**Background**

Hospitals and care homes must weigh patients who cannot stand. They need a mobile digital chair scale: a chair on wheels that goes to the bed, takes the patient from the side and shows the weight to the carer. The maker produces metal and plastic equipment for care. Its casting and moulding tools open along one straight line, without slides, and assembly is by hand on a bench.

**Goals**

- Weigh patients of up to 250 kg in steps of 0.1 kg, whether they sit forward or back, with the weight of their feet included.
- Let a patient slide across from a bed on either side, and keep the foot support out of the way meanwhile. The chair must stand still during this.
- Offer a seat at least 380 mm wide and no higher than 600 mm, with at least 450 mm clear between the armrests.
- Bear 650 N on either armrest, anywhere along it, when the patient pushes up.
- Support both feet on a surface at least 280 mm wide at the toes and 160 mm deep, and bear 400 N there.
- Show the weight to a carer standing behind the chair, in digits at least 15 mm high.
- Run 20 hours on ordinary replaceable cells, and also from the wards' 9 V adapters with a 5.5 x 2.1 mm plug.

**Constraints**

- 3,000 chairs a year.
- At most 700 mm wide, with the wheels in any position, and 950 mm long.
- Mass at most 22 kg.
- Push grips 800 to 1,000 mm above the floor.
- Rolls empty over door strips 10 mm high.
- Used indoors on hard, not quite level floors, and wiped with disinfectant every day.

# The design

Sizes are in mm. Positions are taken from the column's axis, with y to the back and z up from the floor.

**1. What the chair must bear**

A patient of 250 kg may sit down heavily, so I add a fifth and design for 300 kg, or 2,943 N. That doesn't cover a real drop: even from no height, a load let go all at once counts double, as 500 kg. He may sit 120 ahead of the column or 120 behind it, which gives 2,943 x 0.12 = 353 N·m. For the armrest I take 750 N, and for the feet 500 N.

**2. Where to weigh**

Everything that touches the patient, including the foot support, must load the sensor.

- *Four cells at the wheels.* With the patient far back, the two rear wheels carry most of the load, so each cell must be sized for well over a quarter of it. Four cells must also be matched, and they feel the side loads of the swivelling wheels.
- *One cell on top of the column.* The footplate lies at z 53 and the seat's frame at 453. A hanger 400 tall would have to join them, just where the calves are.
- *One cell at the foot of the column.* Column and footplate meet in one casting, the collar, directly above the cell. I choose this.

The cell is a bought single-point type for 500 kg, trimmed for off-centre loads. Its class allows 3,000 steps, and 250 kg in steps of 0.1 kg needs 2,500. Such a step is also 1/5,000 of the cell's capacity; whether its smallest permitted interval is that fine must be asked of its maker.

**3. Keeping the weighed half free**

The cell lies in a cradle under the base. Two keels of the collar run in a channel of the base and drop through a window to the cell's live end. The collar clears the base's top by 3, and the keels clear the channel's floor by 3, or 2.6 at the window's front edge.

Two set screws limit overload. The one under the live end has a gap of 0.8. The one under the collar's front has 1.3, because a heavy patient on the seat's front edge closes that gap by an estimated 1.0.

**4. Base and wheels**

The castor stems stand at x ±230, y -227 and x ±228, y 202. With every wheel trailing forward by 25, a patient 120 behind the column puts 300 x 372 / 429 / 2 = 130 kg on each rear castor. The bought twin-wheel castors take 220 kg standing. All four have brakes, and their M12 stems screw in and out to level the chair against a bubble in the collar.

Welded tube legs would need a jig and a pad milled after welding for every chair. At 3,000 a year a die-cast base is better: it brings legs, channel and bosses in one piece.

**5. Column**

A round tube would need a flange welded to each end. An aluminium extrusion, 6063-T6, about 59 x 79 with 3 walls, has four screw ports instead and needs only sawing, tapping and coating. Counting the four ports alone, bending and weight give about 40 MPa at the threads.

**6. Arms that clear the bed**

An arm that swings outwards hits the bed. A pivot at elbow height needs a metal frame in the backrest. So each arm is one bent tube whose lower leg turns under the back of the seat. It swings back 100°, past its balance point, and gravity holds it at both ends.

Without slides in the dies, a closed bearing across the chair cannot be cast. The seat carrier and its cover therefore part on the pivot's axis, and each has half-round saddles for acetal half bushes. A steel lever welded round the tube is the stop, and it also keeps the tube from sliding out.

The tube is 25 x 3 in S355. With 650 N at the very front of the pad, 353 ahead of the pivot, bending is 650 x 353 / 1,022 = 225 MPa against 355. The same tube in 6063-T6 would yield.

**7. Seat and back in one shell**

Seat and back are one moulding in polypropylene with 30 % glass, 4 thick. The mould opens at 45° to the seat, so that one pull frees both. Ten rails stand on the carrier and run up behind the back.

**8. Footplate**

The plate turns on two 8 pins in the collar's forks. Heels behind the pins hold it level. It folds 135°, 45° past upright, so it stays up.

Its middle lies ahead of the front castors' stems, so a person who stands on it can tip the chair. Two rubber studs, 15 above the floor, then catch the plate. They also clear a door strip of 10.

**9. Handles and readout**

Two tubes of 32 x 1.5 are welded to one bracket. The frame slides into sockets with 3 of play, and one screw for each tube draws it up into the carrier's saddles. The indicator sits between the tubes, its face tilted about 24° from level towards the carer. The cell's cable runs up inside the column and along one handle.

**Making**

- Base, cradle, collar, footplate, carrier and cover: die cast in A380, drilled in jigs or on the mill, powder coated. They need draft, an open side and even walls. The two faces that meet the cell are milled flat.
- Shell, pads, bushes and indicator case: injection moulded, with ribs thinner than walls and no undercuts across the pull.
- Arms and handles: CNC-bent tube, with holes kept on the straights.
- Stop levers and bracket: laser-cut steel.
- Column: extruded, sawn, tapped and powder coated.
- Hinge pins: cold headed in stainless steel, with a rolled groove for a clip.
- Circuit board: FR4, etched, placed and reflowed.
- Bought: load cell, castors, display, keypad, level, battery holder, plugs, caps, studs and screws.

**Assembly**

1. Screw the castors into the base.
2. Bolt the cell into its cradle, and the cradle under the base. Fit the stop screws.
3. Join column and collar, and bolt the collar to the cell. Press a cap into each of the collar's four screw wells.
4. Pin on the footplate.
5. With the carrier upside down on the bench, lay in bushes and arms and screw on the cover. Bolt the carrier to the column.
6. Mount the indicator's lower half on the handle frame, slide the frame in and screw it up.
7. Connect the cable, close the lid and fit the cells.
8. Screw on the seat.
9. Set the stops and calibrate.

**Check against the brief**

- *250 kg:* to be tested. At 300 kg and 120 off centre I estimate up to 145 MPa in the castings, against 160. That margin is small, too small for a brittle alloy under a person: the castings must be thickened where it is reached, by an amount to be worked out. Let go all at once, 250 kg would give 145 x 500 / 300 = 242 MPa, so they must be thickened for that too.
- *0.1 kg steps, any sitting position, feet included:* to be tested at calibration.
- *Transfer from either side:* met; arms swing 100°, footplate 135°. Standing still on the brakes: to be tested.
- *Seat:* met; about 420 wide, 525 high along the middle and 540 at its raised sides, 508 between the pads and about 490 between the arm tubes at seat height.
- *Armrest, 650 N:* met in the tube, at 225 MPa; the cast stops are to be tested. Missed in tipping: with nobody on the seat and the wheels turned inwards, 189 x 205 / 76 = 510 N on the pad's middle tips the chair sideways. Castors 30 further out raise that to 189 x 235 / 46 = 966 N. They also lengthen the legs' arm about the column from 323 to 345, which can raise 145 MPa to 155, so the new legs must be worked out together with the thicker castings. At the pad's front the tube bends for good from 355 x 1,022 / 353 = 1,028 N. Half of a 300 kg patient, 1,471 N, would do that, but it is over twice the load asked for. Whether a pad must bear it is a question for the buyer, still open; if so, the tube must be stronger. Meanwhile the instructions limit each pad to 65 kg.
- *Foot surface:* met; 322 wide at the toes and about 175 deep ahead of the hinge. Its 400 N is to be tested: at 500 N I expect the studs to sink 4 of their 15.
- *Digits:* met, 19.
- *20 hours:* to be tested; 2,000 mAh / 65 mA gives about 31.
- *Adapter:* met by the socket. Fresh cells still supply the scale until they have fallen to the adapter's voltage.
- *Width and length:* met; about 630 with the castors turned outwards (690 once they stand further out), and 844.
- *Mass:* estimated at 19.3 kg, to be weighed. The changes may add 2.7 at most.
- *Grips:* met, 904.
- *Door strips:* met in height, 15 under the studs. Missed with a slow, level push: to climb a square strip, the front 75 mm wheels need 0.93 of their load of about 76 N, or at least 71 N, but a level push of 620 x 78 / 867 = 56 N on the grips already tips the chair forward. Larger front wheels and front castors further forward must be worked out together, and the push then tested.
- *Floors not quite level:* to be tested; each stem can be screwed out by about 6 and still hold by 12 of thread.
- *Volume:* met by cast and moulded parts.
- *Daily wiping:* missed in part. The collar's screw wells, about 10 deep, would hold disinfectant if they were open, so a cap closes each. The indicator is not sealed and needs a damp cloth, not a wet one. A seal under its lid is not enough, because the windows for the battery cover's tongues open into the case: how that cover is to hook and seal has to be worked out. Some disinfectants crack stressed ABS and craze the acrylic level: both must be tried with those of the wards, and replaced by a more resistant plastic if they suffer.

One more weakness: the empty chair is light at the front. I expect it to tip back at about 80 N pressed down on the grips, or at a pull of about 25 N with the brakes on. Standing on the footplate tips it forward onto its studs at about 620 N, if the front wheels trail to the back. Longer legs must bring the rear castors back and the front ones forward; how far, and what that costs in mass and stress, is to be worked out.

The model that follows doesn't have the thicker castings, the larger front wheels, the legs that put the castors further out, back and forward, or the sealed indicator. All of them are needed before release.

design.py (build123d, millimetres) builds the pieces and their assembly, and ends with product, the parts list, where each made piece names the folder of its shop programs. Its other words: bodies: what moves as one, the first standing still; joins: how the copies of a body hold; joints: a tree, each at 0 in the pose drawn; holds_by: the pair that keeps a setting, or hand, or load; stops: copies that meet at the end of a range; rolls: how it runs on the floor; cables: drawn only; order: each copy with the way it comes from, and how far; show: about six seconds of the product at work; along: threaded on before the wire is fixed; in_place: wound, tied or threaded where it sits; carries: the load of its use; yearly: how many are made in a year; spec: the ratings, loads, sizes and flows of such a product. Part 1 of 2:

FILE: design.py
"""Mobile digital chair scale, 300 kg."""
from math import cos, hypot, radians, sin, sqrt, tan

from build123d import *


DRAFT = 2
CAST_WALL, CAST_RIB = 4, 3
CLEAR = {4: 4.5, 6: 6.6, 8: 9}
PITCH, TAP_DRILL = {6: 1, 8: 1.25, 12: 1.75}, {6: 5, 8: 6.8, 12: 10.2}
INSERT_D, INSERT_L = {4: 5.6, 6: 8}, {4: 8.1, 6: 12.7}  # heat-set inserts are drawn at the size of their holes; the knurls are 6.3 and 8.7
UP, DOWN, SIDES = (0, 0, 1), (0, 0, -1), (-1, 1)

# Outlines are right halves, anticlockwise: (x, y, corner radius, radius of the edge that follows).
# Base
BASE_TOP, HUB_BOTTOM, TIP_BOTTOM = 128, 82, 96
FRONT_LEGS = [(42, -80, 12, 0), (62, -66, 12, -257), (214, -246, 11, 0), (249, -246, 11, 390), (66, 58, 15, 0), (48, 96, 20, 0)]
REAR_LEG = [(72, -26, 0, 700), (255, 209, 16, 0), (224, 229, 16, -1300), (38, 32, 0, 0)]
REAR_LEG_TOP = [(0, 115), (280, 129)]
BASE_UNDERSIDE = [(85, HUB_BOTTOM), (210, TIP_BOTTOM), (320, TIP_BOTTOM)]
STEMS = [(-230, -227), (230, -227), (-228, 202), (228, 202)]
BASE_WALL, TIP_WALL, BASE_RIB = 6.2, 3.5, 4.5
CROTCHES = [(120, 20), (63, 57)]  # a post fills each corner where two legs meet
# Each leg's walls run on through the hub, and a zigzag keeps the leg from twisting
BASE_RIBS = [[(38, -85), (38, 100)], [(46, -50), (124, 20), (64, 60)], [(46, 0), (78, -21)],
             [(74, -70), (148, -10)], [(168, -34), (122, -100)], [(140, -116), (208, -104)], [(219, -122), (186, -180)],
             [(106, 32), (98, 90)], [(108, 100), (172, 78)], [(184, 94), (160, 154)], [(174, 170), (226, 154)],
             [(230, -227), (230, -250)], [(205, -227), (250, -227)], [(228, 202), (241, 221)], [(208, 215), (248, 189)]]
BASE_LINKS = [[(62, -68), (46, -50)], [(64, 58), (46, 52)]]  # they lead the legs' walls to the cradle's bolts
STEM_BOSS, STEM_THREAD, CRADLE_THREAD = 21, 21, 23  # for castor stems M12 and screws M8
CHANNEL_W, CHANNEL_FLOOR = 73, 112  # the collar's keels lie in it, and it drains to the front
CELL_WINDOW, WINDOW_Y = (69, 94), 39
CABLE_D, CABLE_HOLE = 4, 12

# Load cell: a stock single-point cell with 8 x M8, the rows 100 and 138 apart, 30 across
CELL_W, CELL_L, CELL_H, CELL_Y, CELL_Z = 50, 150, 45, 5, 60
CELL_THREAD, CELL_BOLT_X, CELL_BOLT_Y = 21, 15, (50, 69)
CELL_OUTLET = (CELL_W / 2, CELL_Y - 40, CELL_Z + 32)
LIVE_BOLTS = [(s * CELL_BOLT_X, CELL_Y + y) for s in SIDES for y in CELL_BOLT_Y]
FIXED_BOLTS = [(s * CELL_BOLT_X, CELL_Y - y) for s in SIDES for y in CELL_BOLT_Y]
LIVE_Y, CELL_TOP = CELL_Y + sum(CELL_BOLT_Y) / 2, CELL_Z + CELL_H

CRADLE_BOLTS = [(s * 46, y) for s in SIDES for y in (-50, 0, 52)]
CRADLE_W, CRADLE_WALL, CRADLE_FLOOR, CRADLE_BOTTOM, DRAIN = 76, 6, 52, 38, (0, -6)
CELL_PAD_L, CELL_PAD_Y, CRADLE_CHIN = 37, -53, [(-90, 57), (-58, CRADLE_BOTTOM)]

# Overload stops: 300 kg closes the one under the cell's live end by 0.4, and the one under the collar's neck by 1 when it sits on the seat's front
STOP_GAP, STOP_SEAT = 0.8, 46
FRONT_STOP_GAP, FRONT_STOP_Y = 1.3, -93

# Collar and yoke
COLLAR = [(52, -133, 14, 0), (69, -160, 20, 0), (69, -183, 2, 0), (118, -183, 2, 0), (118, -160, 12, 0), (55, -99, 16, 0), (57, -79, 6, 0),
          (80, -63, 6, 300), (50, 88, 24, 0), (18, 101, 30, 0)]
COLLAR_CROWN = [(-200, 45, 0), (-160, 90, 0), (-120, 128, -10), (-80, 148, -40), (-40, 153, -65), (0, 153, -70), (40, 153, -70), (80, 152, -70), (120, 149, -70)]
COLLAR_BOTTOM, COLLAR_SEAT, LIVE_SEAT, COLUMN_BOLT_SEAT = 131, 155, 142, 141
# Two keels carry the moments of column and footplate to the foot on the cell: (plan, thickness), and their lower edge as (y, z)
KEEL_X, KEEL_BEND, FOOT_X, FOOT_TOE, KEEL_Z = 30, -14, 22, 49, CHANNEL_FLOOR + 3
KEELS = [([(KEEL_X, -140), (KEEL_X, KEEL_BEND)], 5), ([(62, -108), (KEEL_X, -84)], 5.5), ([(KEEL_X, KEEL_BEND), *((FOOT_X, CELL_Y + y) for y in CELL_BOLT_Y)], 6)]
KEEL_EDGE = [(-150, 108), (-130, 108), (-103, KEEL_Z), (-10, KEEL_Z), (34, CELL_TOP + 3), (46, CELL_TOP - 1), (120, CELL_TOP - 1)]
KEEL_TIES = [(KEEL_X, FRONT_STOP_Y, 4.5), (KEEL_X, -54, 3.5), (FOOT_X, FOOT_TOE, 4.5)]  # half length, y, thickness
LEVEL_Y, LEVEL_D, LEVEL_H, LEVEL_Z = 88, 14, 8, 147
HINGE_X, HINGE_Y, HINGE_Z, KNUCKLE_R, KNUCKLE_W, FORK_W, PIN_D = 93.5, -171, 65, 9, 33, 34, 8
PIN_L, PIN_GRIP, PIN_HEAD_D, PIN_HEAD_H, PIN_HOLE = 54, 50.5, 11, 1.5, PIN_D + 0.1
CLIP_D, CLIP_GROOVE = 7, 0.95  # the groove of DIN 6799
HEEL_Y, HEEL_Z = -146, 61
YOKE_UNDERSIDE = [(-240, HINGE_Z), (-180, HINGE_Z), (-177, 59), (-171, 56), (-165, 57), (-160, HEEL_Z), (HEEL_Y + 2, HEEL_Z), (-96, 112), (-85, COLLAR_BOTTOM), (160, COLLAR_BOTTOM)]
YOKE_ARCH = [(38, 108), (68, 50)]

# Footplate
FOOTPLATE = [(0, -372, 0, 800), (161, -355, 14, 420), (120, -172, 10, 0), (72, -172, 8, 0), (60, -179, 20, 0)]
PLATE_TOP, PLATE_BOTTOM, PLATE_WALL = 53, 35, 3
TREAD_Y, TREAD_PITCH, TREAD_BOW, TREAD_HALVES = -203, 22.5, 7, (110, 118, 123, 128, 132, 134, 135)
KNUCKLE_RIBS, PLATE_RIBS = [HINGE_X + dx for dx in (-14.5, 0, 14.5)], (-335, -290, -245, -200)
STUDS, STUD_THREAD = [(s * KNUCKLE_RIBS[-1], PLATE_RIBS[0]) for s in SIDES], 11.5
FOLD = 135.3  # the plate comes to lie on the yoke

# Column
COLUMN = [(0, -37, 0, 90), (29, -32, 7, 170), (18, 42, 12, 0)]
COLUMN_WALL, COLUMN_THREAD = 3, 25
PORTS = [(-20, -25), (20, -25), (-11, 33), (11, 33)]

AXIS_Y, AXIS_Z, CARRIER_H = 150, 453, 32
CARRIER_TOP = AXIS_Z + CARRIER_H
WING_X, WING_HALF, WAIST_X = 165, 38, 106
CARRIER = [(45, -58, 15, 0), (60, -136, 10, 0), (WAIST_X, -136, 10, 0), (WAIST_X, AXIS_Y - WING_HALF, 10, 0), (WING_X, AXIS_Y - WING_HALF, 10, 0), (WING_X, AXIS_Y + WING_HALF, 10, 0)]
CARRIER_UNDERSIDE = [(-200, 474), (-136, 474), (-64, AXIS_Z), (260, AXIS_Z)]
SEAT_BOLTS = [(s * 80, y, CARRIER_TOP + 5) for s in SIDES for y in (-88, 22)]  # they lean with the pull of the shell's mould
COVER_BOLTS = [(s * x, AXIS_Y + t * 29) for s in SIDES for x in (82, 156) for t in SIDES]
PORT_GRIP, COVER_THREAD, SEAT_HOLE = 14, 16, 7
STOP_X, ARM_LIFT = 132, 100
LEVER_L, LEVER_W, LEVER_HUB, LEVER_T = 60, 14, 36, 8
BUSH_D, BUSH_L, BUSH_FLANGE_T, BUSH_GAP, BUSH_TAB, WELD_ROOM = 30, 28, 4.5, LEVER_T / 2 + 0.3, CARRIER_H - CAST_WALL - 0.4, 3.5

# Seat shell, in the frame of its mould: y runs from the front edge to the top of the back, z is the pull
SHELL_PLACE = Location((0, 0, 500), (45, 0, 0))
SHELL_PULL = SHELL_PLACE.z_axis.direction
SHELL_RAILS, RAIL_T, SHELL_CROSS_RIBS, SEAT_BOSS = (14, 40, 66, 95, 118), 1.6, (-30, 55), 14
# The rails lie on the carrier and rise along these (y, z), the outer ones further forward with the hollow of the back
RAIL_EDGE, RAIL_BOW = [(-200, CARRIER_TOP), (205, CARRIER_TOP), (230, 512), (238, 570), (238, 650), (236, 730), (218, 830)], 45
BACK_RIBS, BACK_RIB_H = (140, 172, 205), 28
SPRUE_AT, SPRUE_D, SPRUE_END = (22, 156), 4.4, -156  # the stub of the sprue, cut off between the rails
SHELL_WALL, SHELL_SKIRT, SHELL_ROLL = 4, 15, 5
SHELL_FORM = [(-180, 121, -10), (-140, 137, -6), (-100, 129, -2), (-60, 95, 6), (-20, 48, 18), (20, -6, 29), (60, -56, 39), (100, -97, 49), (140, -122, 62), (180, -111, 82),
              (220, -72, 95), (260, -35, 92), (300, -10, 87), (340, 16, 87), (380, 43, 87), (420, 70, 86), (460, 96, 84), (500, 113, 82), (540, 118, 80)]
SHELL_RIM = [(0, -127), (70, -126), (138, -120), (178, -111), (199, -96), (207, -72), (210, -34), (211, 19), (208, 68), (194, 105), (172, 132), (152, 151), (141, 174),
             (153, 199), (172, 220), (196, 241), (216, 263), (228, 288), (231, 319), (223, 350), (206, 383), (181, 415), (152, 441), (121, 460), (81, 476), (40, 486), (0, 489)]
RIB_FAN = [(-97, 117), (-40, 121), (40, 123), (110, 121), (180, 116), (215, 122), (245, 136), (280, 151)]
SHELL_RIBS = 9

# Arms
ARM_D, ARM_BEND = 25, 55
ARM_WALL, LEVER_BORE = 3, ARM_D + 0.3
ARM_X, ARM_Z, ARM_END = 270, 677, -203
ARM_PATH = [(90, AXIS_Y, AXIS_Z), (252, AXIS_Y, AXIS_Z), (ARM_X, 50, ARM_Z), (ARM_X, ARM_END, ARM_Z)]
PAD = [(-16, 0, 4, 0), (38, 0, 6, 420), (13, 148, 7, 0), (-16, 148, 7, 0)]
PAD_TOP = 18
PAD_WALL, PAD_SCREWS, PAD_SPIGOT = 2.5, (30, 118), 8
PAD_UNDERSIDE = [(-40, 2), (13, 2), (20, 11), (70, 11)]

# Handle frame
HANDLE_D, HANDLE_BEND = 32, 80
HANDLE_WALL, SOCKET_X, TIES = 1.5, 52, (0.2, 0.45)  # the ties stand at these shares of the rise
# The frame slides into sockets with 3 of play; a screw then draws each tube up into the carrier's saddles
SOCKET_D, LOCK_HOLE, LOCK_SEAT, RIVET_NUT_D = HANDLE_D + 3, 8, CARRIER_TOP - 8, 9
HANDLE_Z = AXIS_Z + (SOCKET_D - HANDLE_D) / 2
LOCKS = [(s * SOCKET_X, AXIS_Y) for s in SIDES]
HANDLE_PATH = [(SOCKET_X, 72, HANDLE_Z), (SOCKET_X, 255, HANDLE_Z), (128, 456, 904), (285, 456, 904)]

# Indicator and its bracket
RISE = Vector(0, HANDLE_PATH[2][1] - HANDLE_PATH[1][1], HANDLE_PATH[2][2] - HANDLE_PATH[1][2])
SHELF = Plane(Vector(0, *HANDLE_PATH[1][1:]) + RISE * 0.75, x_dir=(1, 0, 0), z_dir=RISE).location
BRACKET_T, BRACKET_R, BRACKET_CORNER, FLANGE_HALF, FLANGE_H = 3, 3, 4, 118, 48
SHELF_HALF, SHELF_FRONT, FORK_HALF, FORK_ROOT = 84, -74, 62, 2  # the shelf is a fork round battery cover, socket and gland
CASE_Y = -28  # the case stands between the tubes, ahead of the grips
CASE_PLACE = SHELF * Pos(0, CASE_Y, 0)
CASE_L, CASE_W, CASE_R, CASE_WALL, TRAY_H, LID_H = 170, 130, 10, 2.5, 26, 20
CASE_SCREWS = [(s * 74, t * 54) for s in SIDES for t in SIDES]
CASE_BOLTS = [(s * 72, y) for s in SIDES for y in (-36, 24)]
WELL_X, WELL_Y, WELL_L, WELL_W, WELL_H = -7, -26, 95, 61, 21  # takes a holder for six AA cells, IEC 60086
WELL_END, LEAD_HOLE, LEAD_HOLE_D = WELL_X - WELL_L / 2, (WELL_X - 28, WELL_Y + 20), 9
HATCH_END, HATCH_L, HATCH_W, HATCH_T, THUMBSCREW_AT, RETAINER_T = WELL_END + 0.3, 108, 69, 2.5, (47, WELL_Y), 0.8
TONGUES, TONGUE_W, TONGUE_L, TONGUE_T, TONGUE_Z = (WELL_Y - 16, WELL_Y + 16), 12, 3, 1.8, CASE_WALL + 0.1
JACK_AT, GLAND_AT, DISPLAY_AT, KEYPAD_AT, TAIL_SLOT = (-51, 19), (51, 19), (0, -31), (0, 27), (0, 8)
BOARD_L, BOARD_W, BOARD_T, BOARD_Y, BOARD_Z = 88, 48, 1.6, 35, 14
BOARD_HOLES = [(s * 33, t * 19) for s in SIDES for t in SIDES]
# (x and y of pin 1, pitch, angle of the row)
SOCKETS = {"battery": (-23, -19, 2, 0), "adapter": (-39, -9, 2, 90), "cell": (39, -9, 2.54, 90), "display": (15, -19, 2, 0), "keypad": (-9, -19, 2.54, 0)}

# Castors
WHEEL_R, TYRE_T, WHEEL_W, WHEEL_GAP, TRAIL, SWIVEL = 37.5, 7, 16, 21, 25, -45
CASTOR_TOP, STEM_HEX_H, STEM_L, NUT_H = 77, 7, 30, 10.8
STEM_Z = CASTOR_TOP + STEM_HEX_H
PEDAL_PIVOT = (47, 0, 60)


def face_of(corners, inset=0):
    """A face with these corners, edges straight or bowed, less an inset all round."""
    with BuildSketch() as sketch:
        with BuildLine():
            for a, b in zip(corners, corners[1:] + corners[:1]):
                RadiusArc(a[:2], b[:2], -a[3]) if a[3] else Line(a[:2], b[:2])
        make_face()
        for x, y, r, _ in corners:
            if r:
                fillet(sketch.vertices().sort_by_distance((x, y, 0))[0], r)
        if inset:
            offset(amount=-inset)
    face = sketch.face()
    return face if face.normal_at().Z > 0 else -face


def whole(half):
    """Both halves of a symmetric outline."""
    left = [(-x, y, r, before[3]) for (x, y, r, _), before in zip(half, [(0, 0, 0, 0)] + half) if x]
    return half + left[::-1]


def rounded(length, width, r, x=0, y=0):
    return face_of([(x + s * length / 2, y + t * width / 2, r, 0) for s, t in ((1, -1), (1, 1), (-1, 1), (-1, -1))])


def drafted(face, z0, z1, draft=DRAFT, edge=0):
    """A prism that narrows from the face at z0 to z1, where its edge is rounded."""
    with BuildPart() as prism:
        extrude(Pos(0, 0, z0) * (face if z1 > z0 else -face), abs(z1 - z0), taper=draft)
        if edge:
            fillet(prism.edges().group_by(Axis.Z)[-1 if z1 > z0 else 0], edge)
    return prism.part


def rib(a, b, tip, root, t=CAST_RIB, draft=1.5):
    """A rib from a to b, t thick at its tip."""
    a, b, foot = Vector(a), Vector(b), t / 2 + abs(root - tip) * tan(radians(draft))
    side = (b - a).normalized().cross(Vector(UP))
    section = [a + side * w + Vector(0, 0, z) for w, z in ((-t / 2, tip), (t / 2, tip), (foot, root), (-foot, root))]
    return Solid.extrude(Face(Wire.make_polygon(section)), b - a)


def boss(at, d, tip, root, draft=DRAFT):
    """A round boss or core pin, d across at its tip."""
    h = abs(root - tip)
    return Solid.make_cone(d / 2, d / 2 + h * tan(radians(draft)), h, Plane((*at, tip), z_dir=(0, 0, root - tip)))


def rod(at, way, d, length):
    return Solid.make_cylinder(d / 2, length, Plane(at, z_dir=way))


def tapped(at, way, d, depth):
    """A blind thread, drilled two pitches deeper."""
    return rod(at, way, d, depth) + rod(at, way, TAP_DRILL[d], depth + 2 * PITCH[d])


def insert_seat(d, depth):
    """The hole for a heat-set insert, from its mouth at z = 0 upward."""
    return Solid.make_cone(INSERT_D[d] / 2, INSERT_D[d] / 2 - depth * tan(radians(0.6)), depth)


def under(line, across="x", floor=-400):
    """All below a line of (y, z) drawn across x, or of (x, z) drawn across y."""
    points = [(-400, u, z) if across == "x" else (u, -400, z) for u, z in [*line, (line[-1][0], floor), (line[0][0], floor)]]
    return Solid.extrude(Face(Wire.make_polygon(points)), (800, 0, 0) if across == "x" else (0, 800, 0))


def both_sides(line):
    return [(-x, z) for x, z in reversed(line)] + line


def mirrored(lines):
    return [[(s * x, y) for x, y in line] for line in lines for s in SIDES]


def surface(rows):
    """The height z(x, y) of a smooth surface through rows of (y, z on the centre line, rise at x = 200)."""
    curve = Edge.make_spline([Vector(r) for r in rows], parameters=[r[0] for r in rows]).geom_adaptor()
    return lambda x, y: curve.Value(y).Y() + curve.Value(y).Z() * (x / 200) ** 2


def sunk(height, wall):
    """The surface one wall below another."""
    return lambda x, y: height(x, y) - wall * hypot(1, height(x + 0.5, y) - height(x - 0.5, y), height(x, y + 0.5) - height(x, y - 0.5))


def below(height, half, y0, y1, floor=-250):
    """The solid under a surface."""
    sections = []
    for y in range(y0, y1 + 1, 20):
        top = [Vector(half * k / 3, y, height(half * k / 3, y)) for k in range(-3, 4)]
        sides = Wire.make_polygon([top[-1], (half, y, floor), (-half, y, floor), top[0]], close=False)
        sections.append(Wire([Edge.make_spline(top, parameters=list(range(7))), *sides.edges()]))
    return Solid.make_loft(sections)


def make_base(holes=True):
    skin = BASE_TOP - CAST_WALL

    def rear_leg(wall, top):
        return drafted(face_of(REAR_LEG, wall - 1), HUB_BOTTOM - 4, BASE_TOP + 6) & under([(x, z - top) for x, z in REAR_LEG_TOP], "y")

    def channel(sink, wider):
        rear = WINDOW_Y + CELL_WINDOW[1] / 2 + 1 + 4 * wider
        return drafted(rounded(CHANNEL_W + 2 + 2 * wider, rear + 100, 4, 0, rear / 2 - 50), BASE_TOP + 1, CHANNEL_FLOOR - sink, 3)

    def hollow(wall):
        rear = rear_leg(wall, CAST_WALL)
        return drafted(face_of(whole(FRONT_LEGS), wall - 1), HUB_BOTTOM - 5, skin, edge=1.5) + [rear, rear.mirror(Plane.YZ)]

    with BuildPart() as room:
        add(hollow(TIP_WALL))
        add(Compound([boss(at, 52, BASE_TOP, HUB_BOTTOM) for at in STEMS]), mode=Mode.INTERSECT)
        add(hollow(BASE_WALL))
        add([rib(a, b, HUB_BOTTOM - 6, BASE_TOP, BASE_RIB, 1.2) for line in mirrored(BASE_RIBS) for a, b in zip(line, line[1:])], mode=Mode.SUBTRACT)
        add([rib(a, b, HUB_BOTTOM - 6, BASE_TOP, 7, 1) for a, b in mirrored(BASE_LINKS)], mode=Mode.SUBTRACT)
        add(channel(CAST_WALL, 1), mode=Mode.SUBTRACT)
        add([boss(at, STEM_BOSS, TIP_BOTTOM - 1, BASE_TOP, 1.5) for at in STEMS], mode=Mode.SUBTRACT)
        add([boss(at, 16, HUB_BOTTOM - 6, BASE_TOP, 1.2) for at in CRADLE_BOLTS], mode=Mode.SUBTRACT)
        add([boss((s * x, y), 10, HUB_BOTTOM - 6, BASE_TOP, 1.2) for s in SIDES for x, y in CROTCHES], mode=Mode.SUBTRACT)
    with BuildPart() as base:
        add(rear_leg(0, 0))
        fillet(base.faces().sort_by(Axis.Z)[-1].edges(), 3.5)
        mirror(about=Plane.YZ)
        add(drafted(face_of(whole(FRONT_LEGS), -1), HUB_BOTTOM - 5, BASE_TOP, edge=3.5))
        add(room.part, mode=Mode.SUBTRACT)
        add([channel(0, 0), drafted(rounded(*CELL_WINDOW, 4, 0, WINDOW_Y), CHANNEL_FLOOR, CHANNEL_FLOOR - CAST_WALL - 0.5, 5)], mode=Mode.SUBTRACT)
        add([boss((0, FRONT_STOP_Y), 16, CHANNEL_FLOOR, HUB_BOTTOM - 1, 1.5), rib((0, FRONT_STOP_Y), (0, -78), CHANNEL_FLOOR, HUB_BOTTOM - 1, 6)])
        add(under(both_sides(BASE_UNDERSIDE), "y"), mode=Mode.SUBTRACT)
        add([boss(at, 11, HUB_BOTTOM + CRADLE_THREAD, BASE_TOP) for at in CRADLE_BOLTS], mode=Mode.SUBTRACT)
        if holes:
            add([tapped((*at, TIP_BOTTOM), UP, 12, STEM_THREAD) for at in STEMS], mode=Mode.SUBTRACT)
            add([rod((*at, HUB_BOTTOM), UP, 8, CRADLE_THREAD) for at in CRADLE_BOLTS], mode=Mode.SUBTRACT)
            add(rod((0, FRONT_STOP_Y, HUB_BOTTOM), UP, 8, CHANNEL_FLOOR - HUB_BOTTOM), mode=Mode.SUBTRACT)
    return base.part

def make_cradle(holes=True, stock=0):
    flange, floor = HUB_BOTTOM - CRADLE_WALL, CRADLE_FLOOR + CRADLE_WALL
    with BuildPart() as ribs:
        add([rib((x, -90), (x, 100), CRADLE_BOTTOM, flange + 1, 5) for x in (-32, 32)])
        add([rib((-70, y), (70, y), CRADLE_BOTTOM, flange + 1, 4.5) for y in (-74, -30.5, 20, 84)])
        add(rib((0, -90), (0, -30.5), CRADLE_BOTTOM, flange + 1, 4.5))
        add(Solid.make_loft([rounded(w, l, 4, 0, CELL_Y).outer_wire().moved(Pos(0, 0, z)) for w, l, z in ((76, 170, CRADLE_BOTTOM), (112, 173, flange + 1))]), mode=Mode.INTERSECT)
        add(under(CRADLE_CHIN), mode=Mode.SUBTRACT)
    with BuildPart() as cradle:
        add(drafted(rounded(116, 174, 10, 0, CELL_Y), HUB_BOTTOM, flange, 3))
        add(drafted(rounded(CRADLE_W, CELL_L + 20, 9, 0, CELL_Y), flange, CRADLE_FLOOR, edge=3))
        add(ribs.part)
        add(boss((0, LIVE_Y), 17, STOP_SEAT, CRADLE_FLOOR + 1, 3))
        add(drafted(rounded(CRADLE_W - 10, CELL_L + 10, 4, 0, CELL_Y), HUB_BOTTOM, floor, DRAFT, 1.5), mode=Mode.SUBTRACT)
        add(drafted(rounded(CELL_W, CELL_PAD_L, 4, 0, CELL_PAD_Y), floor, CELL_Z + stock, 10))
        if holes:
            add([rod((*at, HUB_BOTTOM), DOWN, CLEAR[8], CRADLE_WALL) for at in CRADLE_BOLTS], mode=Mode.SUBTRACT)
            add([rod((*at, CRADLE_FLOOR), UP, CLEAR[8], 10) for at in [*FIXED_BOLTS, DRAIN]], mode=Mode.SUBTRACT)
            add(rod((0, LIVE_Y, STOP_SEAT), UP, 8, 15), mode=Mode.SUBTRACT)
    return cradle.part


def under_collar():
    """All that lies below the collar, and the forks' gaps."""
    forks = [drafted(rounded(FORK_W + 0.8, 40, 1.5, s * HINGE_X, HINGE_Y - 15), 50, 95, 1.2) for s in SIDES]
    return under(YOKE_UNDERSIDE) + under(both_sides(YOKE_ARCH), "y") + forks


def make_collar(holes=True, stock=0):
    crown = surface(COLLAR_CROWN)
    hub_ribs = mirrored([((KEEL_X, -54), (85, -54)), ((44, 2), (85, 2)), ((FOOT_X, LIVE_Y), (85, LIVE_Y))])
    ties = mirrored([(PORTS[3], LIVE_BOLTS[2]), (PORTS[1], PORTS[3])])
    keels = [(a, b, t) for plan, t in KEELS for line in mirrored([plan]) for a, b in zip(line, line[1:])]
    keels += [((0, -140), (0, -54), 4), ((0, 15), (0, FOOT_TOE), 5.5), *(((-x, y), (x, y), t) for x, y, t in KEEL_TIES)]
    posts = [((0, 15), 7), ((0, FRONT_STOP_Y), 8), *(((s * KEEL_X, KEEL_BEND), 6.2) for s in SIDES), *((at, 15) for at in LIVE_BOLTS)]
    with BuildPart() as frame:
        add([rib(a, b, CELL_TOP - 2, 160, t, 1.05) for a, b, t in keels])
        for at, d in posts:
            add(boss(at, d, CELL_TOP - 3, 161, 1.5))
        add(under(KEEL_EDGE), mode=Mode.SUBTRACT)
        add(under([(-150, CELL_TOP - stock), (120, CELL_TOP - stock)]), mode=Mode.SUBTRACT)
    with BuildPart() as room:
        add(drafted(face_of(whole(COLLAR), CAST_WALL - 0.5), 50, 160, 1.5))
        add(below(sunk(crown, CAST_WALL + 0.5), 150, -200, 120), mode=Mode.INTERSECT)
        add([rib(a, b, COLLAR_BOTTOM - 2, 160, draft=2) for a, b in hub_ribs] + [rib((s * 44, -140), (s * 44, LIVE_Y), YOKE_ARCH[0][1] - 2, 160, 4, 1.2) for s in SIDES], mode=Mode.SUBTRACT)
        add([rib(a, b, COLUMN_BOLT_SEAT + 0.5, 160, 4, 3) for a, b in ties], mode=Mode.SUBTRACT)
        add([rib((s * 58, -150), (s * 90, -122), HEEL_Z - 2, 135) for s in SIDES], mode=Mode.SUBTRACT)
        add([rib((s * 58, HEEL_Y - 3), (s * 118, HEEL_Y - 3), HEEL_Z - 2, 135, 4.2, 1.2) for s in SIDES], mode=Mode.SUBTRACT)
        add([boss((s * x, HEEL_Y), 4.5, HEEL_Z - 2, 135, 1.2) for s in SIDES for x in (66, 99)], mode=Mode.SUBTRACT)
    with BuildPart() as collar:
        add(drafted(face_of(whole(COLLAR), -0.5), 50, 160, 1.5))
        add(below(crown, 150, -200, 120), mode=Mode.INTERSECT)
        fillet(max(collar.faces(), key=lambda f: f.area * (f.center().Z > 60)).edges(), 2)
        add(drafted(face_of(whole(COLUMN), -5), COLLAR_SEAT - 6, COLLAR_SEAT, 15, 1))
        add(boss((0, LEVEL_Y), LEVEL_D + 5, COLLAR_SEAT, LEVEL_Z, 5))
        add(room.part, mode=Mode.SUBTRACT)
        add(under_collar(), mode=Mode.SUBTRACT)
        add(frame.part & drafted(face_of(whole(COLLAR), 1.5), 50, 160, 1.5) & below(sunk(crown, 2.5), 150, -200, 120))
        add([boss(at, 20, LIVE_SEAT - 4, 149, 3) for at in LIVE_BOLTS])
        add([boss(at, 16.5, COLUMN_BOLT_SEAT, 151, 2) for at in PORTS] + [boss((0, LEVEL_Y), LEVEL_D + 4, LEVEL_Z - 3, 149, 5)])
        add([boss(at, 14, LIVE_SEAT, 156, 3) for at in LIVE_BOLTS] + [boss((0, PORTS[3][1]), 5, 144, 156, 5)], mode=Mode.SUBTRACT)
        add([boss((0, LEVEL_Y), LEVEL_D + 0.2, LEVEL_Z, 156, 3), boss((0, 0), CABLE_HOLE + 5, COLLAR_SEAT - CAST_WALL, 146, 10)], mode=Mode.SUBTRACT)
        add([boss(at, CLEAR[8] + 0.2, COLUMN_BOLT_SEAT, COLLAR_SEAT, 2.5) for at in PORTS], mode=Mode.SUBTRACT)
        if holes:
            add([rod((*at, CELL_TOP), UP, CLEAR[8], 50) for at in LIVE_BOLTS], mode=Mode.SUBTRACT)
            add(rod((0, 0, 140), UP, CABLE_HOLE, 20), mode=Mode.SUBTRACT)
            add(rod((-130, HINGE_Y, HINGE_Z), (1, 0, 0), PIN_HOLE, 260), mode=Mode.SUBTRACT)
    return collar.part


def make_footplate(holes=True):
    skin = PLATE_TOP - PLATE_WALL

    def hood(inset):
        """A knuckle with its heel."""
        r, heel = KNUCKLE_R - inset, HEEL_Z - inset
        with BuildPart() as part:
            with BuildSketch(Plane.YZ):
                with Locations((HINGE_Y, HINGE_Z)):
                    Circle(r)
                Polygon((HINGE_Y - r - 1, PLATE_BOTTOM - inset), (HEEL_Y - inset + 0.5, PLATE_BOTTOM - inset), (HEEL_Y - inset, heel), (HINGE_Y + r + 0.3, heel),
                        (HINGE_Y + r, HINGE_Z), (HINGE_Y - r, HINGE_Z), align=None)
            extrude(amount=130)
            add(drafted(rounded(KNUCKLE_W + 2 - 2 * inset, 80, 2, HINGE_X, HINGE_Y), PLATE_BOTTOM - 5, 80, 1.5), mode=Mode.INTERSECT)
            mirror(about=Plane.YZ)
        return part.part

    with BuildPart() as room:
        add(drafted(face_of(whole(FOOTPLATE), PLATE_WALL), PLATE_BOTTOM - 1, skin, 2.5))
        add(hood(PLATE_WALL + 1))
        add([rib((x, -380), (x, -140), PLATE_BOTTOM - 5, PLATE_TOP, 2.2, 2.5) for x in (-27, 27)], mode=Mode.SUBTRACT)
        add([rib((s * x, -380), (s * x, -140), PLATE_BOTTOM - 5, 75, 3, 1.8) for s in SIDES for x in KNUCKLE_RIBS], mode=Mode.SUBTRACT)
        add([rib((-170, y), (170, y), PLATE_BOTTOM - 5, PLATE_TOP, 2.2, 2.5) for y in PLATE_RIBS], mode=Mode.SUBTRACT)
        add([boss(at, 12, PLATE_BOTTOM - 5, PLATE_TOP, 2.5) for at in STUDS], mode=Mode.SUBTRACT)
    with BuildPart() as plate:
        add(drafted(face_of(whole(FOOTPLATE)), PLATE_BOTTOM, PLATE_TOP, edge=5))
        for k, half in enumerate(TREAD_HALVES):
            y = TREAD_Y - k * TREAD_PITCH
            with BuildSketch(mode=Mode.PRIVATE) as tread:
                SlotArc(Edge.make_three_point_arc((-half, y), (0, y - TREAD_BOW), (half, y)), 6)
            add(drafted(tread.face(), PLATE_TOP, PLATE_TOP + 1.5, 35))
        add([boss((s * HINGE_X, HINGE_Y - 19), 8, PLATE_TOP + 1, PLATE_TOP, 30) for s in SIDES])
        add(hood(0))
        add(room.part, mode=Mode.SUBTRACT)
        if holes:
            add([tapped((*at, PLATE_BOTTOM), UP, 6, STUD_THREAD) for at in STUDS], mode=Mode.SUBTRACT)
            add(rod((-130, HINGE_Y, HINGE_Z), (1, 0, 0), PIN_HOLE, 260), mode=Mode.SUBTRACT)
    return plate.part


def column_section():
    with BuildSketch() as room:
        add(face_of(whole(COLUMN), COLUMN_WALL))
        with Locations(*PORTS):
            Circle(7.5, mode=Mode.SUBTRACT)
    with BuildSketch() as section:
        add(face_of(whole(COLUMN)))
        add(room.faces().sort_by(SortBy.AREA)[-1], mode=Mode.SUBTRACT)
        with Locations(*PORTS):
            Circle(3.4, mode=Mode.SUBTRACT)
    return section.face()


def make_column():
    length = AXIS_Z - COLLAR_SEAT
    with BuildPart() as column:
        extrude(column_section(), length, dir=UP)
        add([rod((*at, z), way, 8, COLUMN_THREAD) for at in PORTS for z, way in ((0, UP), (length, DOWN))], mode=Mode.SUBTRACT)
    return column.part


def bush_outside():
    return Solid.make_cone(BUSH_D / 2, BUSH_D / 2 - 0.4, BUSH_L + 1)


def bush_places(way):
    """The places of the half bushes in the carrier (way 1) or its cover (way -1)."""
    return [Plane((s * STOP_X + t * BUSH_GAP, AXIS_Y, AXIS_Z), x_dir=(0, 0, way), z_dir=(t, 0, 0)).location for s in SIDES for t in SIDES]


def pivot_fittings(way):
    """Saddles, bosses and arm stops, alike in the carrier (way 1) and its cover (way -1)."""
    tip, root, lean = AXIS_Z - way * 2, AXIS_Z + way * CARRIER_H, radians(ARM_LIFT / 2)
    saddle = BUSH_GAP + BUSH_FLANGE_T + 2.2
    saddles = [(82, CAST_RIB), (WAIST_X - 2.5, 5), (STOP_X - saddle, CAST_RIB), (STOP_X + saddle, CAST_RIB), (WING_X - 5, 3.5)]
    parts = [rib((s * x, AXIS_Y - WING_HALF + 2), (s * x, AXIS_Y + WING_HALF - 2), tip, root, t) for s in SIDES for x, t in saddles]
    parts += [boss(at, 14, tip, root) for at in COVER_BOLTS]
    # a lug of the stop lever lies flat on one flank of the wedge when the arm is down, and on the other when it is up
    flank = [(r * cos(lean) - LEVER_W / 2 * sin(lean), r * sin(lean) + LEVER_W / 2 * cos(lean)) for r in (LEVER_HUB / 2 + 1.5, LEVER_L / 2 + 4)]
    for s in SIDES:
        wedge = Solid.extrude(Face(Wire.make_polygon([(s * STOP_X - 6, AXIS_Y + y, AXIS_Z + way * z) for y, z in both_sides(flank)])), (12, 0, 0))
        parts.append(wedge & rib((s * STOP_X, 100), (s * STOP_X, 200), AXIS_Z + way * LEVER_HUB / 2, root, LEVER_T - 1.5, 3))
    return parts


def pivot_seats():
    """The room that the tubes and bushes take between carrier and cover."""
    seats = [rod((s * SOCKET_X, HANDLE_PATH[0][1], AXIS_Z), (0, 1, 0), SOCKET_D, 130) for s in SIDES]
    return seats + [place * bush_outside() for place in bush_places(1)]


def seat_ramp(at, inset):
    """A hood on the carrier whose sloping face takes a boss of the shell."""
    x, y, z = at
    slope = y + inset * sqrt(2) - z
    foot, top, back = CARRIER_TOP - CAST_WALL - 1, z + 5.5 - inset, y + 22 - inset
    side = [(x - 15, v, w) for v, w in ((slope + foot, foot), (back + 1, foot), (back, top), (slope + top, top))]
    return Solid.extrude(Face(Wire.make_polygon(side)), (30, 0, 0)) & rib((x, y - 20), (x, y + 30), top, foot, 20 - 2 * inset, 3)


def make_carrier(holes=True):
    tip, skin = AXIS_Z - 2, CARRIER_TOP - CAST_WALL
    spine = [PORTS[2:], *mirrored([(PORTS[3], (24, 190))])]
    ribs = mirrored([((20, -25), (20, -60)), ((20, -25), (110, -25)), ((14, 29), (110, -8)), ((22, AXIS_Y), (82, AXIS_Y)), ((SOCKET_X, 92), (SOCKET_X, AXIS_Y + WING_HALF)), ((22, -25), (15, 33))])
    ribs += [((-20, -30), (20, -30)), ((-WAIST_X, 92), (WAIST_X, 92))]
    with BuildPart() as room:
        add(drafted(face_of(whole(CARRIER), CAST_WALL), AXIS_Z - 1, skin, edge=1.5))
        add([seat_ramp(at, CAST_WALL) for at in SEAT_BOLTS])
        add([rib(a, b, tip, CARRIER_TOP) for a, b in ribs] + [rib(a, b, tip, CARRIER_TOP, 6.5, 1.2) for a, b in spine], mode=Mode.SUBTRACT)
        add(rib((-STOP_X, AXIS_Y - WING_HALF + 2), (STOP_X, AXIS_Y - WING_HALF + 2), tip, CARRIER_TOP, 3.9), mode=Mode.SUBTRACT)
        add([boss(at, 20, tip, CARRIER_TOP) for at in PORTS], mode=Mode.SUBTRACT)
        add(pivot_fittings(1), mode=Mode.SUBTRACT)
        add([boss(at, 20, AXIS_Z + 10, CARRIER_TOP) for at in LOCKS], mode=Mode.SUBTRACT)
        add([boss((s * SOCKET_X, HANDLE_PATH[0][1] - 7.5), 7, HANDLE_Z + 6, CARRIER_TOP) for s in SIDES], mode=Mode.SUBTRACT)  # the handle tubes' depth stops
    with BuildPart() as carrier:
        add(drafted(face_of(whole(CARRIER)), AXIS_Z, CARRIER_TOP, edge=3))
        add([seat_ramp(at, 0) for at in SEAT_BOLTS])
        add(room.part, mode=Mode.SUBTRACT)
        add([under(CARRIER_UNDERSIDE), *pivot_seats()], mode=Mode.SUBTRACT)
        add([boss(at, 14, AXIS_Z + PORT_GRIP, CARRIER_TOP) for at in PORTS] + [boss(at, 7, AXIS_Z + COVER_THREAD, CARRIER_TOP) for at in COVER_BOLTS], mode=Mode.SUBTRACT)
        add([boss(at, 14.5, LOCK_SEAT, CARRIER_TOP, 3.5) for at in LOCKS], mode=Mode.SUBTRACT)
        if holes:
            add([rod((*at, LOCK_SEAT), DOWN, LOCK_HOLE, 10) for at in LOCKS], mode=Mode.SUBTRACT)
            add([rod((*at, AXIS_Z), UP, CLEAR[8], PORT_GRIP) for at in PORTS] + [rod((*at, AXIS_Z), UP, 6, COVER_THREAD) for at in COVER_BOLTS], mode=Mode.SUBTRACT)
            add([rod(at, -SHELL_PULL, SEAT_HOLE, CAST_WALL) for at in SEAT_BOLTS] + [rod((0, 0, skin), UP, CABLE_HOLE, CAST_WALL)], mode=Mode.SUBTRACT)
    return carrier.part


def make_cover(holes=True):
    bottom, outline = AXIS_Z - CARRIER_H, (2 * WING_X, 2 * WING_HALF)
    with BuildPart() as room:
        add(drafted(rounded(outline[0] - 2 * CAST_WALL, outline[1] - 2 * CAST_WALL, 6, 0, AXIS_Y), AXIS_Z + 1, bottom + CAST_WALL, edge=1.5))
        add(pivot_fittings(-1), mode=Mode.SUBTRACT)
        add([rib((x, 100), (x, 200), AXIS_Z + 2, bottom) for x in (-20, 20)], mode=Mode.SUBTRACT)
    with BuildPart() as cover:
        add(drafted(rounded(*outline, 10, 0, AXIS_Y), AXIS_Z, bottom, edge=2))
        add([room.part, *pivot_seats()], mode=Mode.SUBTRACT)
        if holes:
            add([rod((*at, bottom), UP, CLEAR[6], CARRIER_H) for at in COVER_BOLTS], mode=Mode.SUBTRACT)
    return cover.part


def bush_bore():
    """It widens at the flange, to clear the stop lever's weld."""
    r = ARM_D / 2 + 0.2
    return boss((0, 0), 2 * r, BUSH_L, 0, 0.6) + Solid.make_cone(r + WELD_ROOM + 0.5, r, WELD_ROOM + 0.5)


def make_bush():
    """Half a bush, laid round the tube beside the stop lever; its tab keeps it from turning."""
    with BuildPart() as bush:
        add(bush_outside() & rod((0, 0, 0), UP, 40, BUSH_L))
        add(boss((0, 0), LEVER_HUB, BUSH_FLANGE_T, 0, 1))
        add(drafted(rounded(BUSH_TAB, 20, 1, BUSH_TAB / 2), 0, 2.5, 1))
        add(bush_bore(), mode=Mode.SUBTRACT)
        split(bisect_by=Plane((0.1, 0, 0), z_dir=(1, 0, -tan(radians(0.6)))))
    return bush.part


def lever_outline():
    with BuildSketch() as outline:
        Circle(LEVER_HUB / 2)
        Rectangle(LEVER_L, LEVER_W)
        fillet(outline.vertices().filter_by(lambda v: abs(v.Y) > 1), 2)
    return outline.face()


def make_lever():
    """The stop lever, welded round the arm's tube: its two lugs bear on carrier and cover."""
    with BuildPart() as lever:
        extrude(lever_outline(), LEVER_T / 2, both=True)
        Hole(LEVER_BORE / 2)
    return lever.part


def shell_rim(inset):
    """The shell's outline as a drafted prism."""
    height, rim = surface(SHELL_FORM), SHELL_RIM + [(-x, y) for x, y in SHELL_RIM[-2:0:-1]]
    wires = []
    for z in (-170, 190):
        points = []
        for k, (x, y) in enumerate(rim):
            inward = Vector(UP).cross(Vector(rim[(k + 1) % len(rim)]) - Vector(rim[k - 1])).normalized()
            points.append(Vector(x, y, z) + inward * (inset + (z - height(x, y) + SHELL_SKIRT / 2) * tan(radians(1.5))))
        steps = [0]
        for a, b in zip(rim, rim[1:] + rim[:1]):
            steps.append(steps[-1] + hypot(b[0] - a[0], b[1] - a[1]))
        wires.append(Wire([Edge.make_spline(points, periodic=True, parameters=steps)]))
    return Solid.make_loft(wires, ruled=True)


def shell_below(height):
    return below(height, 270, -180, 540)


def shell_rib(share):
    """One of the shallow ribs that fan out over seat and back; share is -1 to 1 across the fan."""
    height = surface(SHELL_FORM)
    fan = Edge.make_spline([Vector(p) for p in RIB_FAN], parameters=[y for y, _ in RIB_FAN]).geom_adaptor()
    start, end, sections = RIB_FAN[0][0], RIB_FAN[-1][0], []
    for k in range(25):
        y = start + (end - start) * k / 24
        x, crest = share * fan.Value(y).Y(), 1.4 if 0 < k < 24 else 0.8
        arch = [Vector(x + dx, y, height(x + dx, y) + dz) for dx, dz in ((-4, -1.2), (0, crest), (4, -1.2))]
        sections.append(Wire([Edge.make_spline(arch, parameters=[0, 1, 2]), Edge.make_line(arch[2], arch[0])]))
    return Solid.make_loft(sections)

def shell_frame():
    """Rails, cross ribs and screw bosses under the seat and behind the back."""
    to_mould, height, rails = SHELL_PLACE.inverse(), surface(SHELL_FORM), sorted(s * x for s in SIDES for x in SHELL_RAILS)
    bosses = [(to_mould * Pos(at)).position for at in SEAT_BOLTS]
    gusset = to_mould * under(both_sides([(100, CARRIER_TOP + 7), (190, CARRIER_TOP + 55), (300, CARRIER_TOP + 55)]), "y", 300)

    def blade(edge, across, t):
        """A rib, t thick along its free edge, that rises with the pull."""
        return Solid.make_loft([Wire.make_polygon([p + Vector(across) * w + (0, 0, h) for w, h in ((-t / 2, 0), (t / 2, 0), (t / 2 + 0.95, 100), (-t / 2 - 0.95, 100))]) for p in edge], ruled=True)

    with BuildPart() as frame:
        for x in rails:
            edge = [(to_mould * Pos(x, y - RAIL_BOW * (x / 200) ** 2 * (z > CARRIER_TOP), z)).position for y, z in RAIL_EDGE]
            add(blade(edge, (1, 0, 0), RAIL_T) & drafted(rounded(400, 600, 10, 0, 202), 200, -200, 1))
        add([blade([Vector(x, y, height(x, y) - BACK_RIB_H) for x in rails], (0, 1, 0), 1.6) for y in BACK_RIBS])
        for y in (bosses[0].Y, bosses[1].Y, *SHELL_CROSS_RIBS):
            add(rib((-190, y), (190, y), -y - 20, 75 - y, RAIL_T - 0.2, 0.55) - gusset)
        add([boss((p.X, p.Y), SEAT_BOSS, p.Z, p.Z + 70, 0.6) for p in bosses])
        add([Pos(p) * insert_seat(6, 70) for p in bosses], mode=Mode.SUBTRACT)
        add(boss(SPRUE_AT, SPRUE_D, SPRUE_END, SPRUE_END + 40, 0.6))
    return frame.part


def shell_room():
    return shell_rim(SHELL_WALL - 0.5) & shell_below(sunk(surface(SHELL_FORM), SHELL_WALL))


def shell_parting(lift=0):
    height = surface(SHELL_FORM)
    return shell_below(lambda x, y: height(x, y) - SHELL_SKIRT + lift)


def make_shell(hollow=True):
    with BuildPart() as shell:
        add(shell_rim(0) & shell_below(surface(SHELL_FORM)))
        if hollow:
            add(shell_room() + shell_parting() - shell_frame(), mode=Mode.SUBTRACT)
        add([shell_rib(k / (SHELL_RIBS // 2) - 1) for k in range(SHELL_RIBS)])
        front = next(f for f in shell.faces() if len(f.inner_wires()) == SHELL_RIBS)
        fillet(front.outer_wire().edges(), SHELL_ROLL)
    return shell.part


def bent_tube(path, d, wall, radius):
    with BuildPart() as tube:
        with BuildLine() as line:
            FilletPolyline(*path, radius=radius)
        with BuildSketch(Plane(path[0], z_dir=Vector(path[1]) - Vector(path[0]))):
            Circle(d / 2)
            Circle(d / 2 - wall, mode=Mode.SUBTRACT)
        sweep(path=line.line)
    return tube.part


def sided(path, side):
    return [(side * x, y, z) for x, y, z in path]


def make_arm(side):
    with BuildPart() as arm:
        add(bent_tube(sided(ARM_PATH, side), ARM_D, ARM_WALL, ARM_BEND))
        for y in PAD_SCREWS:
            add([rod((side * ARM_X, ARM_END + y, ARM_Z), way, d, ARM_D) for way, d in ((UP, PAD_SPIGOT + 0.5), (DOWN, 4))], mode=Mode.SUBTRACT)
    return arm.part


def make_pad(side):
    """An arm pad; its origin is the front end of the tube's axis."""
    def form(inset):
        with BuildPart() as part:
            add(drafted(face_of(PAD, inset), 0, PAD_TOP + 2))
            with BuildSketch(Plane.XZ) as section:
                Polygon((-16.5 + inset, -1), (50, -1), (50, PAD_TOP - 2 - inset), (-16 + inset, PAD_TOP - inset), align=None)
                fillet(section.vertices().sort_by_distance((-16, PAD_TOP, 0))[0], 13 - inset)
            extrude(amount=200, both=True, mode=Mode.INTERSECT)
        return part.part

    with BuildPart() as pad:
        add(form(0))
        add(form(PAD_WALL) - [rib((-20, y), (40, y), -1, PAD_TOP, 1.5, 0.5) for y in (12, 52, 74, 96, 136)], mode=Mode.SUBTRACT)
        add([under(PAD_UNDERSIDE, "y"), rod((0, -5, 0), (0, 1, 0), ARM_D, 160)], mode=Mode.SUBTRACT)
        add([boss((0, y), PAD_SPIGOT - 0.8, -9, PAD_TOP - 2, 0.8) for y in PAD_SCREWS])
        add([boss((0, y), 2.35, PAD_TOP - PAD_WALL - 1, -9, 0.6) for y in PAD_SCREWS], mode=Mode.SUBTRACT)
    return pad.part if side > 0 else pad.part.mirror(Plane.YZ)


def make_handle(side):
    with BuildPart() as handle:
        add(bent_tube(sided(HANDLE_PATH, side), HANDLE_D, HANDLE_WALL, HANDLE_BEND))
        add(rod((side * SOCKET_X, AXIS_Y, HANDLE_Z), UP, RIVET_NUT_D, HANDLE_D), mode=Mode.SUBTRACT)
    return handle.part


def bracket_outlines():
    """The corners of the bracket's upright flange, (x, z), and of its shelf, (x, y), each from the bend round to the bend."""
    top, bend = -BRACKET_T - BRACKET_R, HANDLE_D / 2 - BRACKET_R
    flange = [(FLANGE_HALF - 5, -FLANGE_H), (FLANGE_HALF, top - 10), (SHELF_HALF, top - 10), (SHELF_HALF, top)]
    shelf = [(FORK_HALF, FORK_ROOT), (FORK_HALF, SHELF_FRONT), (SHELF_HALF, SHELF_FRONT), (SHELF_HALF, bend)]
    return both_sides(flange), both_sides(shelf)


def make_bracket():
    flange, shelf = bracket_outlines()
    y, z = shelf[0][1], flange[0][1]
    with BuildPart() as bracket:
        with BuildSketch(Plane.YZ), Locations((y, z)):
            Circle(BRACKET_R + BRACKET_T)
            Circle(BRACKET_R, mode=Mode.SUBTRACT)
            Rectangle(20, 20, align=Align.MIN, mode=Mode.INTERSECT)
        extrude(amount=SHELF_HALF, both=True)
        with BuildSketch(Plane.XZ.offset(-HANDLE_D / 2)) as upright:
            Polygon(*flange, align=None)
            fillet(upright.vertices().filter_by(lambda v: v.Y < z - 1), BRACKET_CORNER)
        extrude(amount=BRACKET_T, dir=(0, 1, 0))
        with BuildSketch() as fork:
            Polygon(*shelf, align=None)
            fillet(fork.vertices().filter_by(lambda v: v.Y < y - 1), BRACKET_CORNER)
            with Locations(*[(u, CASE_Y + v) for u, v in CASE_BOLTS]):
                Circle(CLEAR[4] / 2, mode=Mode.SUBTRACT)
        extrude(amount=BRACKET_T, dir=DOWN)
    return bracket.part


def case_outline(inset=0):
    return rounded(CASE_L - 2 * inset, CASE_W - 2 * inset, CASE_R - inset)


def battery_well():
    return drafted(rounded(WELL_L, WELL_W, 2, WELL_X, WELL_Y), 0, WELL_H, 1)


def tongue_windows():
    return [drafted(rounded(7, TONGUE_W + 2, 1, WELL_END - 1, y), TRAY_H, CASE_WALL, 1) for y in TONGUES]


def make_tray():
    """The indicator's lower half, with the battery well and the board's posts."""
    posts = [(x, BOARD_Y + y) for x, y in BOARD_HOLES]
    with BuildPart() as tray:
        add(drafted(case_outline(), TRAY_H, 0, 1.5, 4))
        add(drafted(case_outline(1.4), TRAY_H, TRAY_H + 2, 1.5))
        add(drafted(case_outline(CASE_WALL), TRAY_H + 2, CASE_WALL, 1.5, 1.5), mode=Mode.SUBTRACT)
        add(drafted(rounded(WELL_L + 5, WELL_W + 5, 4.5, WELL_X, WELL_Y), 1, WELL_H + CASE_WALL, 1, 2))
        add([boss(at, 9.5, TRAY_H, 1, 1) for at in CASE_SCREWS] + [boss(at, 6, BOARD_Z, 1, 1) for at in posts])
        add([boss(at, 11, 12.5, 1, 1) for at in [*CASE_BOLTS, THUMBSCREW_AT]])
        add([rib((x, y), (x / abs(x) * (CASE_L / 2 - 1.8), y), 11, 1, 1.2, 0.6) for x, y in CASE_BOLTS])
        add([battery_well(), *tongue_windows()], mode=Mode.SUBTRACT)
        add([boss(at, 6.2, TRAY_H - CASE_WALL, 0, 1) + rod((*at, 1), UP, 3.2, TRAY_H) for at in CASE_SCREWS], mode=Mode.SUBTRACT)
        add([boss(at, 2.1, CASE_WALL, BOARD_Z, 0.6) for at in posts], mode=Mode.SUBTRACT)
        add([Pos(at) * insert_seat(4, 10.3) for at in CASE_BOLTS], mode=Mode.SUBTRACT)
        add([rod((*THUMBSCREW_AT, 0), UP, 8.4, RETAINER_T), Pos(*THUMBSCREW_AT, RETAINER_T) * insert_seat(4, 9.5)], mode=Mode.SUBTRACT)
        add([rod((*JACK_AT, 0), UP, 8.2, 3), rod((*GLAND_AT, 0), UP, 12.2, 3), rod((*LEAD_HOLE, WELL_H), UP, LEAD_HOLE_D, 3)], mode=Mode.SUBTRACT)
    return tray.part


def make_lid():
    """The indicator's upper half, with display and keypad."""
    top = TRAY_H + LID_H
    with BuildPart() as lid:
        add(drafted(case_outline(), TRAY_H, top, 1.5, 4))
        add([drafted(case_outline(CASE_WALL), TRAY_H, top - CASE_WALL, 1.5, 1.5), drafted(case_outline(1.2), TRAY_H, TRAY_H + 2.3, 1.5)], mode=Mode.SUBTRACT)
        add([boss(at, 6, TRAY_H, top - 1, 1) for at in CASE_SCREWS])
        add([boss(at, 2, top - CASE_WALL, TRAY_H, 0.6) for at in CASE_SCREWS], mode=Mode.SUBTRACT)
        windows = [rounded(92, 30, 2, *DISPLAY_AT), rounded(23, 4, 1, *TAIL_SLOT)]
        add([Solid.extrude(Pos(0, 0, top) * w, (0, 0, -CASE_WALL)) for w in windows], mode=Mode.SUBTRACT)
    return lid.part


def make_hatch():
    """Two tongues hook over the tray's floor at one end; a thumbscrew holds the other."""
    top = TONGUE_Z + TONGUE_T
    with BuildPart() as tongues:
        with BuildSketch(Plane.XZ), Locations((HATCH_END, 0)):
            Polygon((0, 0), (TONGUE_T + 0.1, 0), (TONGUE_T, top), (0.2 - TONGUE_L, top), (-TONGUE_L, TONGUE_Z), (-0.1, TONGUE_Z), align=None)
        extrude(amount=CASE_W, both=True)
        add(Compound([rib((-CASE_L / 2, y), (0, y), top, 0, TONGUE_W, 1) for y in TONGUES]), mode=Mode.INTERSECT)
    with BuildPart() as hatch:
        add(drafted(rounded(HATCH_L, HATCH_W, 6, HATCH_END + HATCH_L / 2, WELL_Y), 0, -HATCH_T, 3, 1))
        add([drafted(rounded(WELL_L - 20, 1.6, 0.5, WELL_X, y), 0, 4.6, 1.5) for y in TONGUES])
        add(tongues.part)
        add(rod((*THUMBSCREW_AT, 0), DOWN, CLEAR[4], HATCH_T), mode=Mode.SUBTRACT)
    return hatch.part


def make_board():
    with BuildPart() as board:
        with BuildSketch():
            Rectangle(BOARD_L, BOARD_W)
            with Locations(*BOARD_HOLES):
                Circle(1.6, mode=Mode.SUBTRACT)
        extrude(amount=BOARD_T)
    return board.part


def make_hinge_pin():
    """The head bears on z = 0; the groove takes a DIN 6799 clip."""
    r, groove = PIN_D / 2, -PIN_GRIP
    with BuildPart() as pin:
        with BuildSketch(Plane.XZ):
            Polygon((0, -PIN_L), (r - 0.5, -PIN_L), (r, 0.5 - PIN_L), (r, groove - CLIP_GROOVE), (CLIP_D / 2, groove - CLIP_GROOVE), (CLIP_D / 2, groove), (r, groove), (r, 0),
                    (PIN_HEAD_D / 2, 0), (PIN_HEAD_D / 2, PIN_HEAD_H), (0, PIN_HEAD_H), align=None)
        revolve(axis=Axis.Z)
    return pin.part


# Bought parts
def make_cell():
    """Gauges and compensation are sealed in it; its cable is potted in the fixed end."""
    with BuildPart() as cell:
        add(Pos(0, CELL_Y, CELL_Z) * slab(CELL_W, CELL_L, CELL_H))
        with BuildSketch(Plane.YZ), Locations((CELL_Y, CELL_Z + CELL_H / 2)):
            SlotOverall(70, 29)
        extrude(amount=CELL_W, both=True, mode=Mode.SUBTRACT)
        add(rod(CELL_OUTLET, (1, 0, 0), 9, 2))
        add([rod((*at, CELL_TOP), DOWN, 8, CELL_THREAD) for at in LIVE_BOLTS] + [rod((*at, CELL_Z), UP, 8, CELL_THREAD) for at in FIXED_BOLTS], mode=Mode.SUBTRACT)
    return cell.part


def plain(*rows):
    """A turned standard part from (diameter, z0, z1) rows."""
    with BuildPart() as part:
        add([rod((0, 0, z0), UP, d, z1 - z0) for d, z0, z1 in rows])
    return part.part
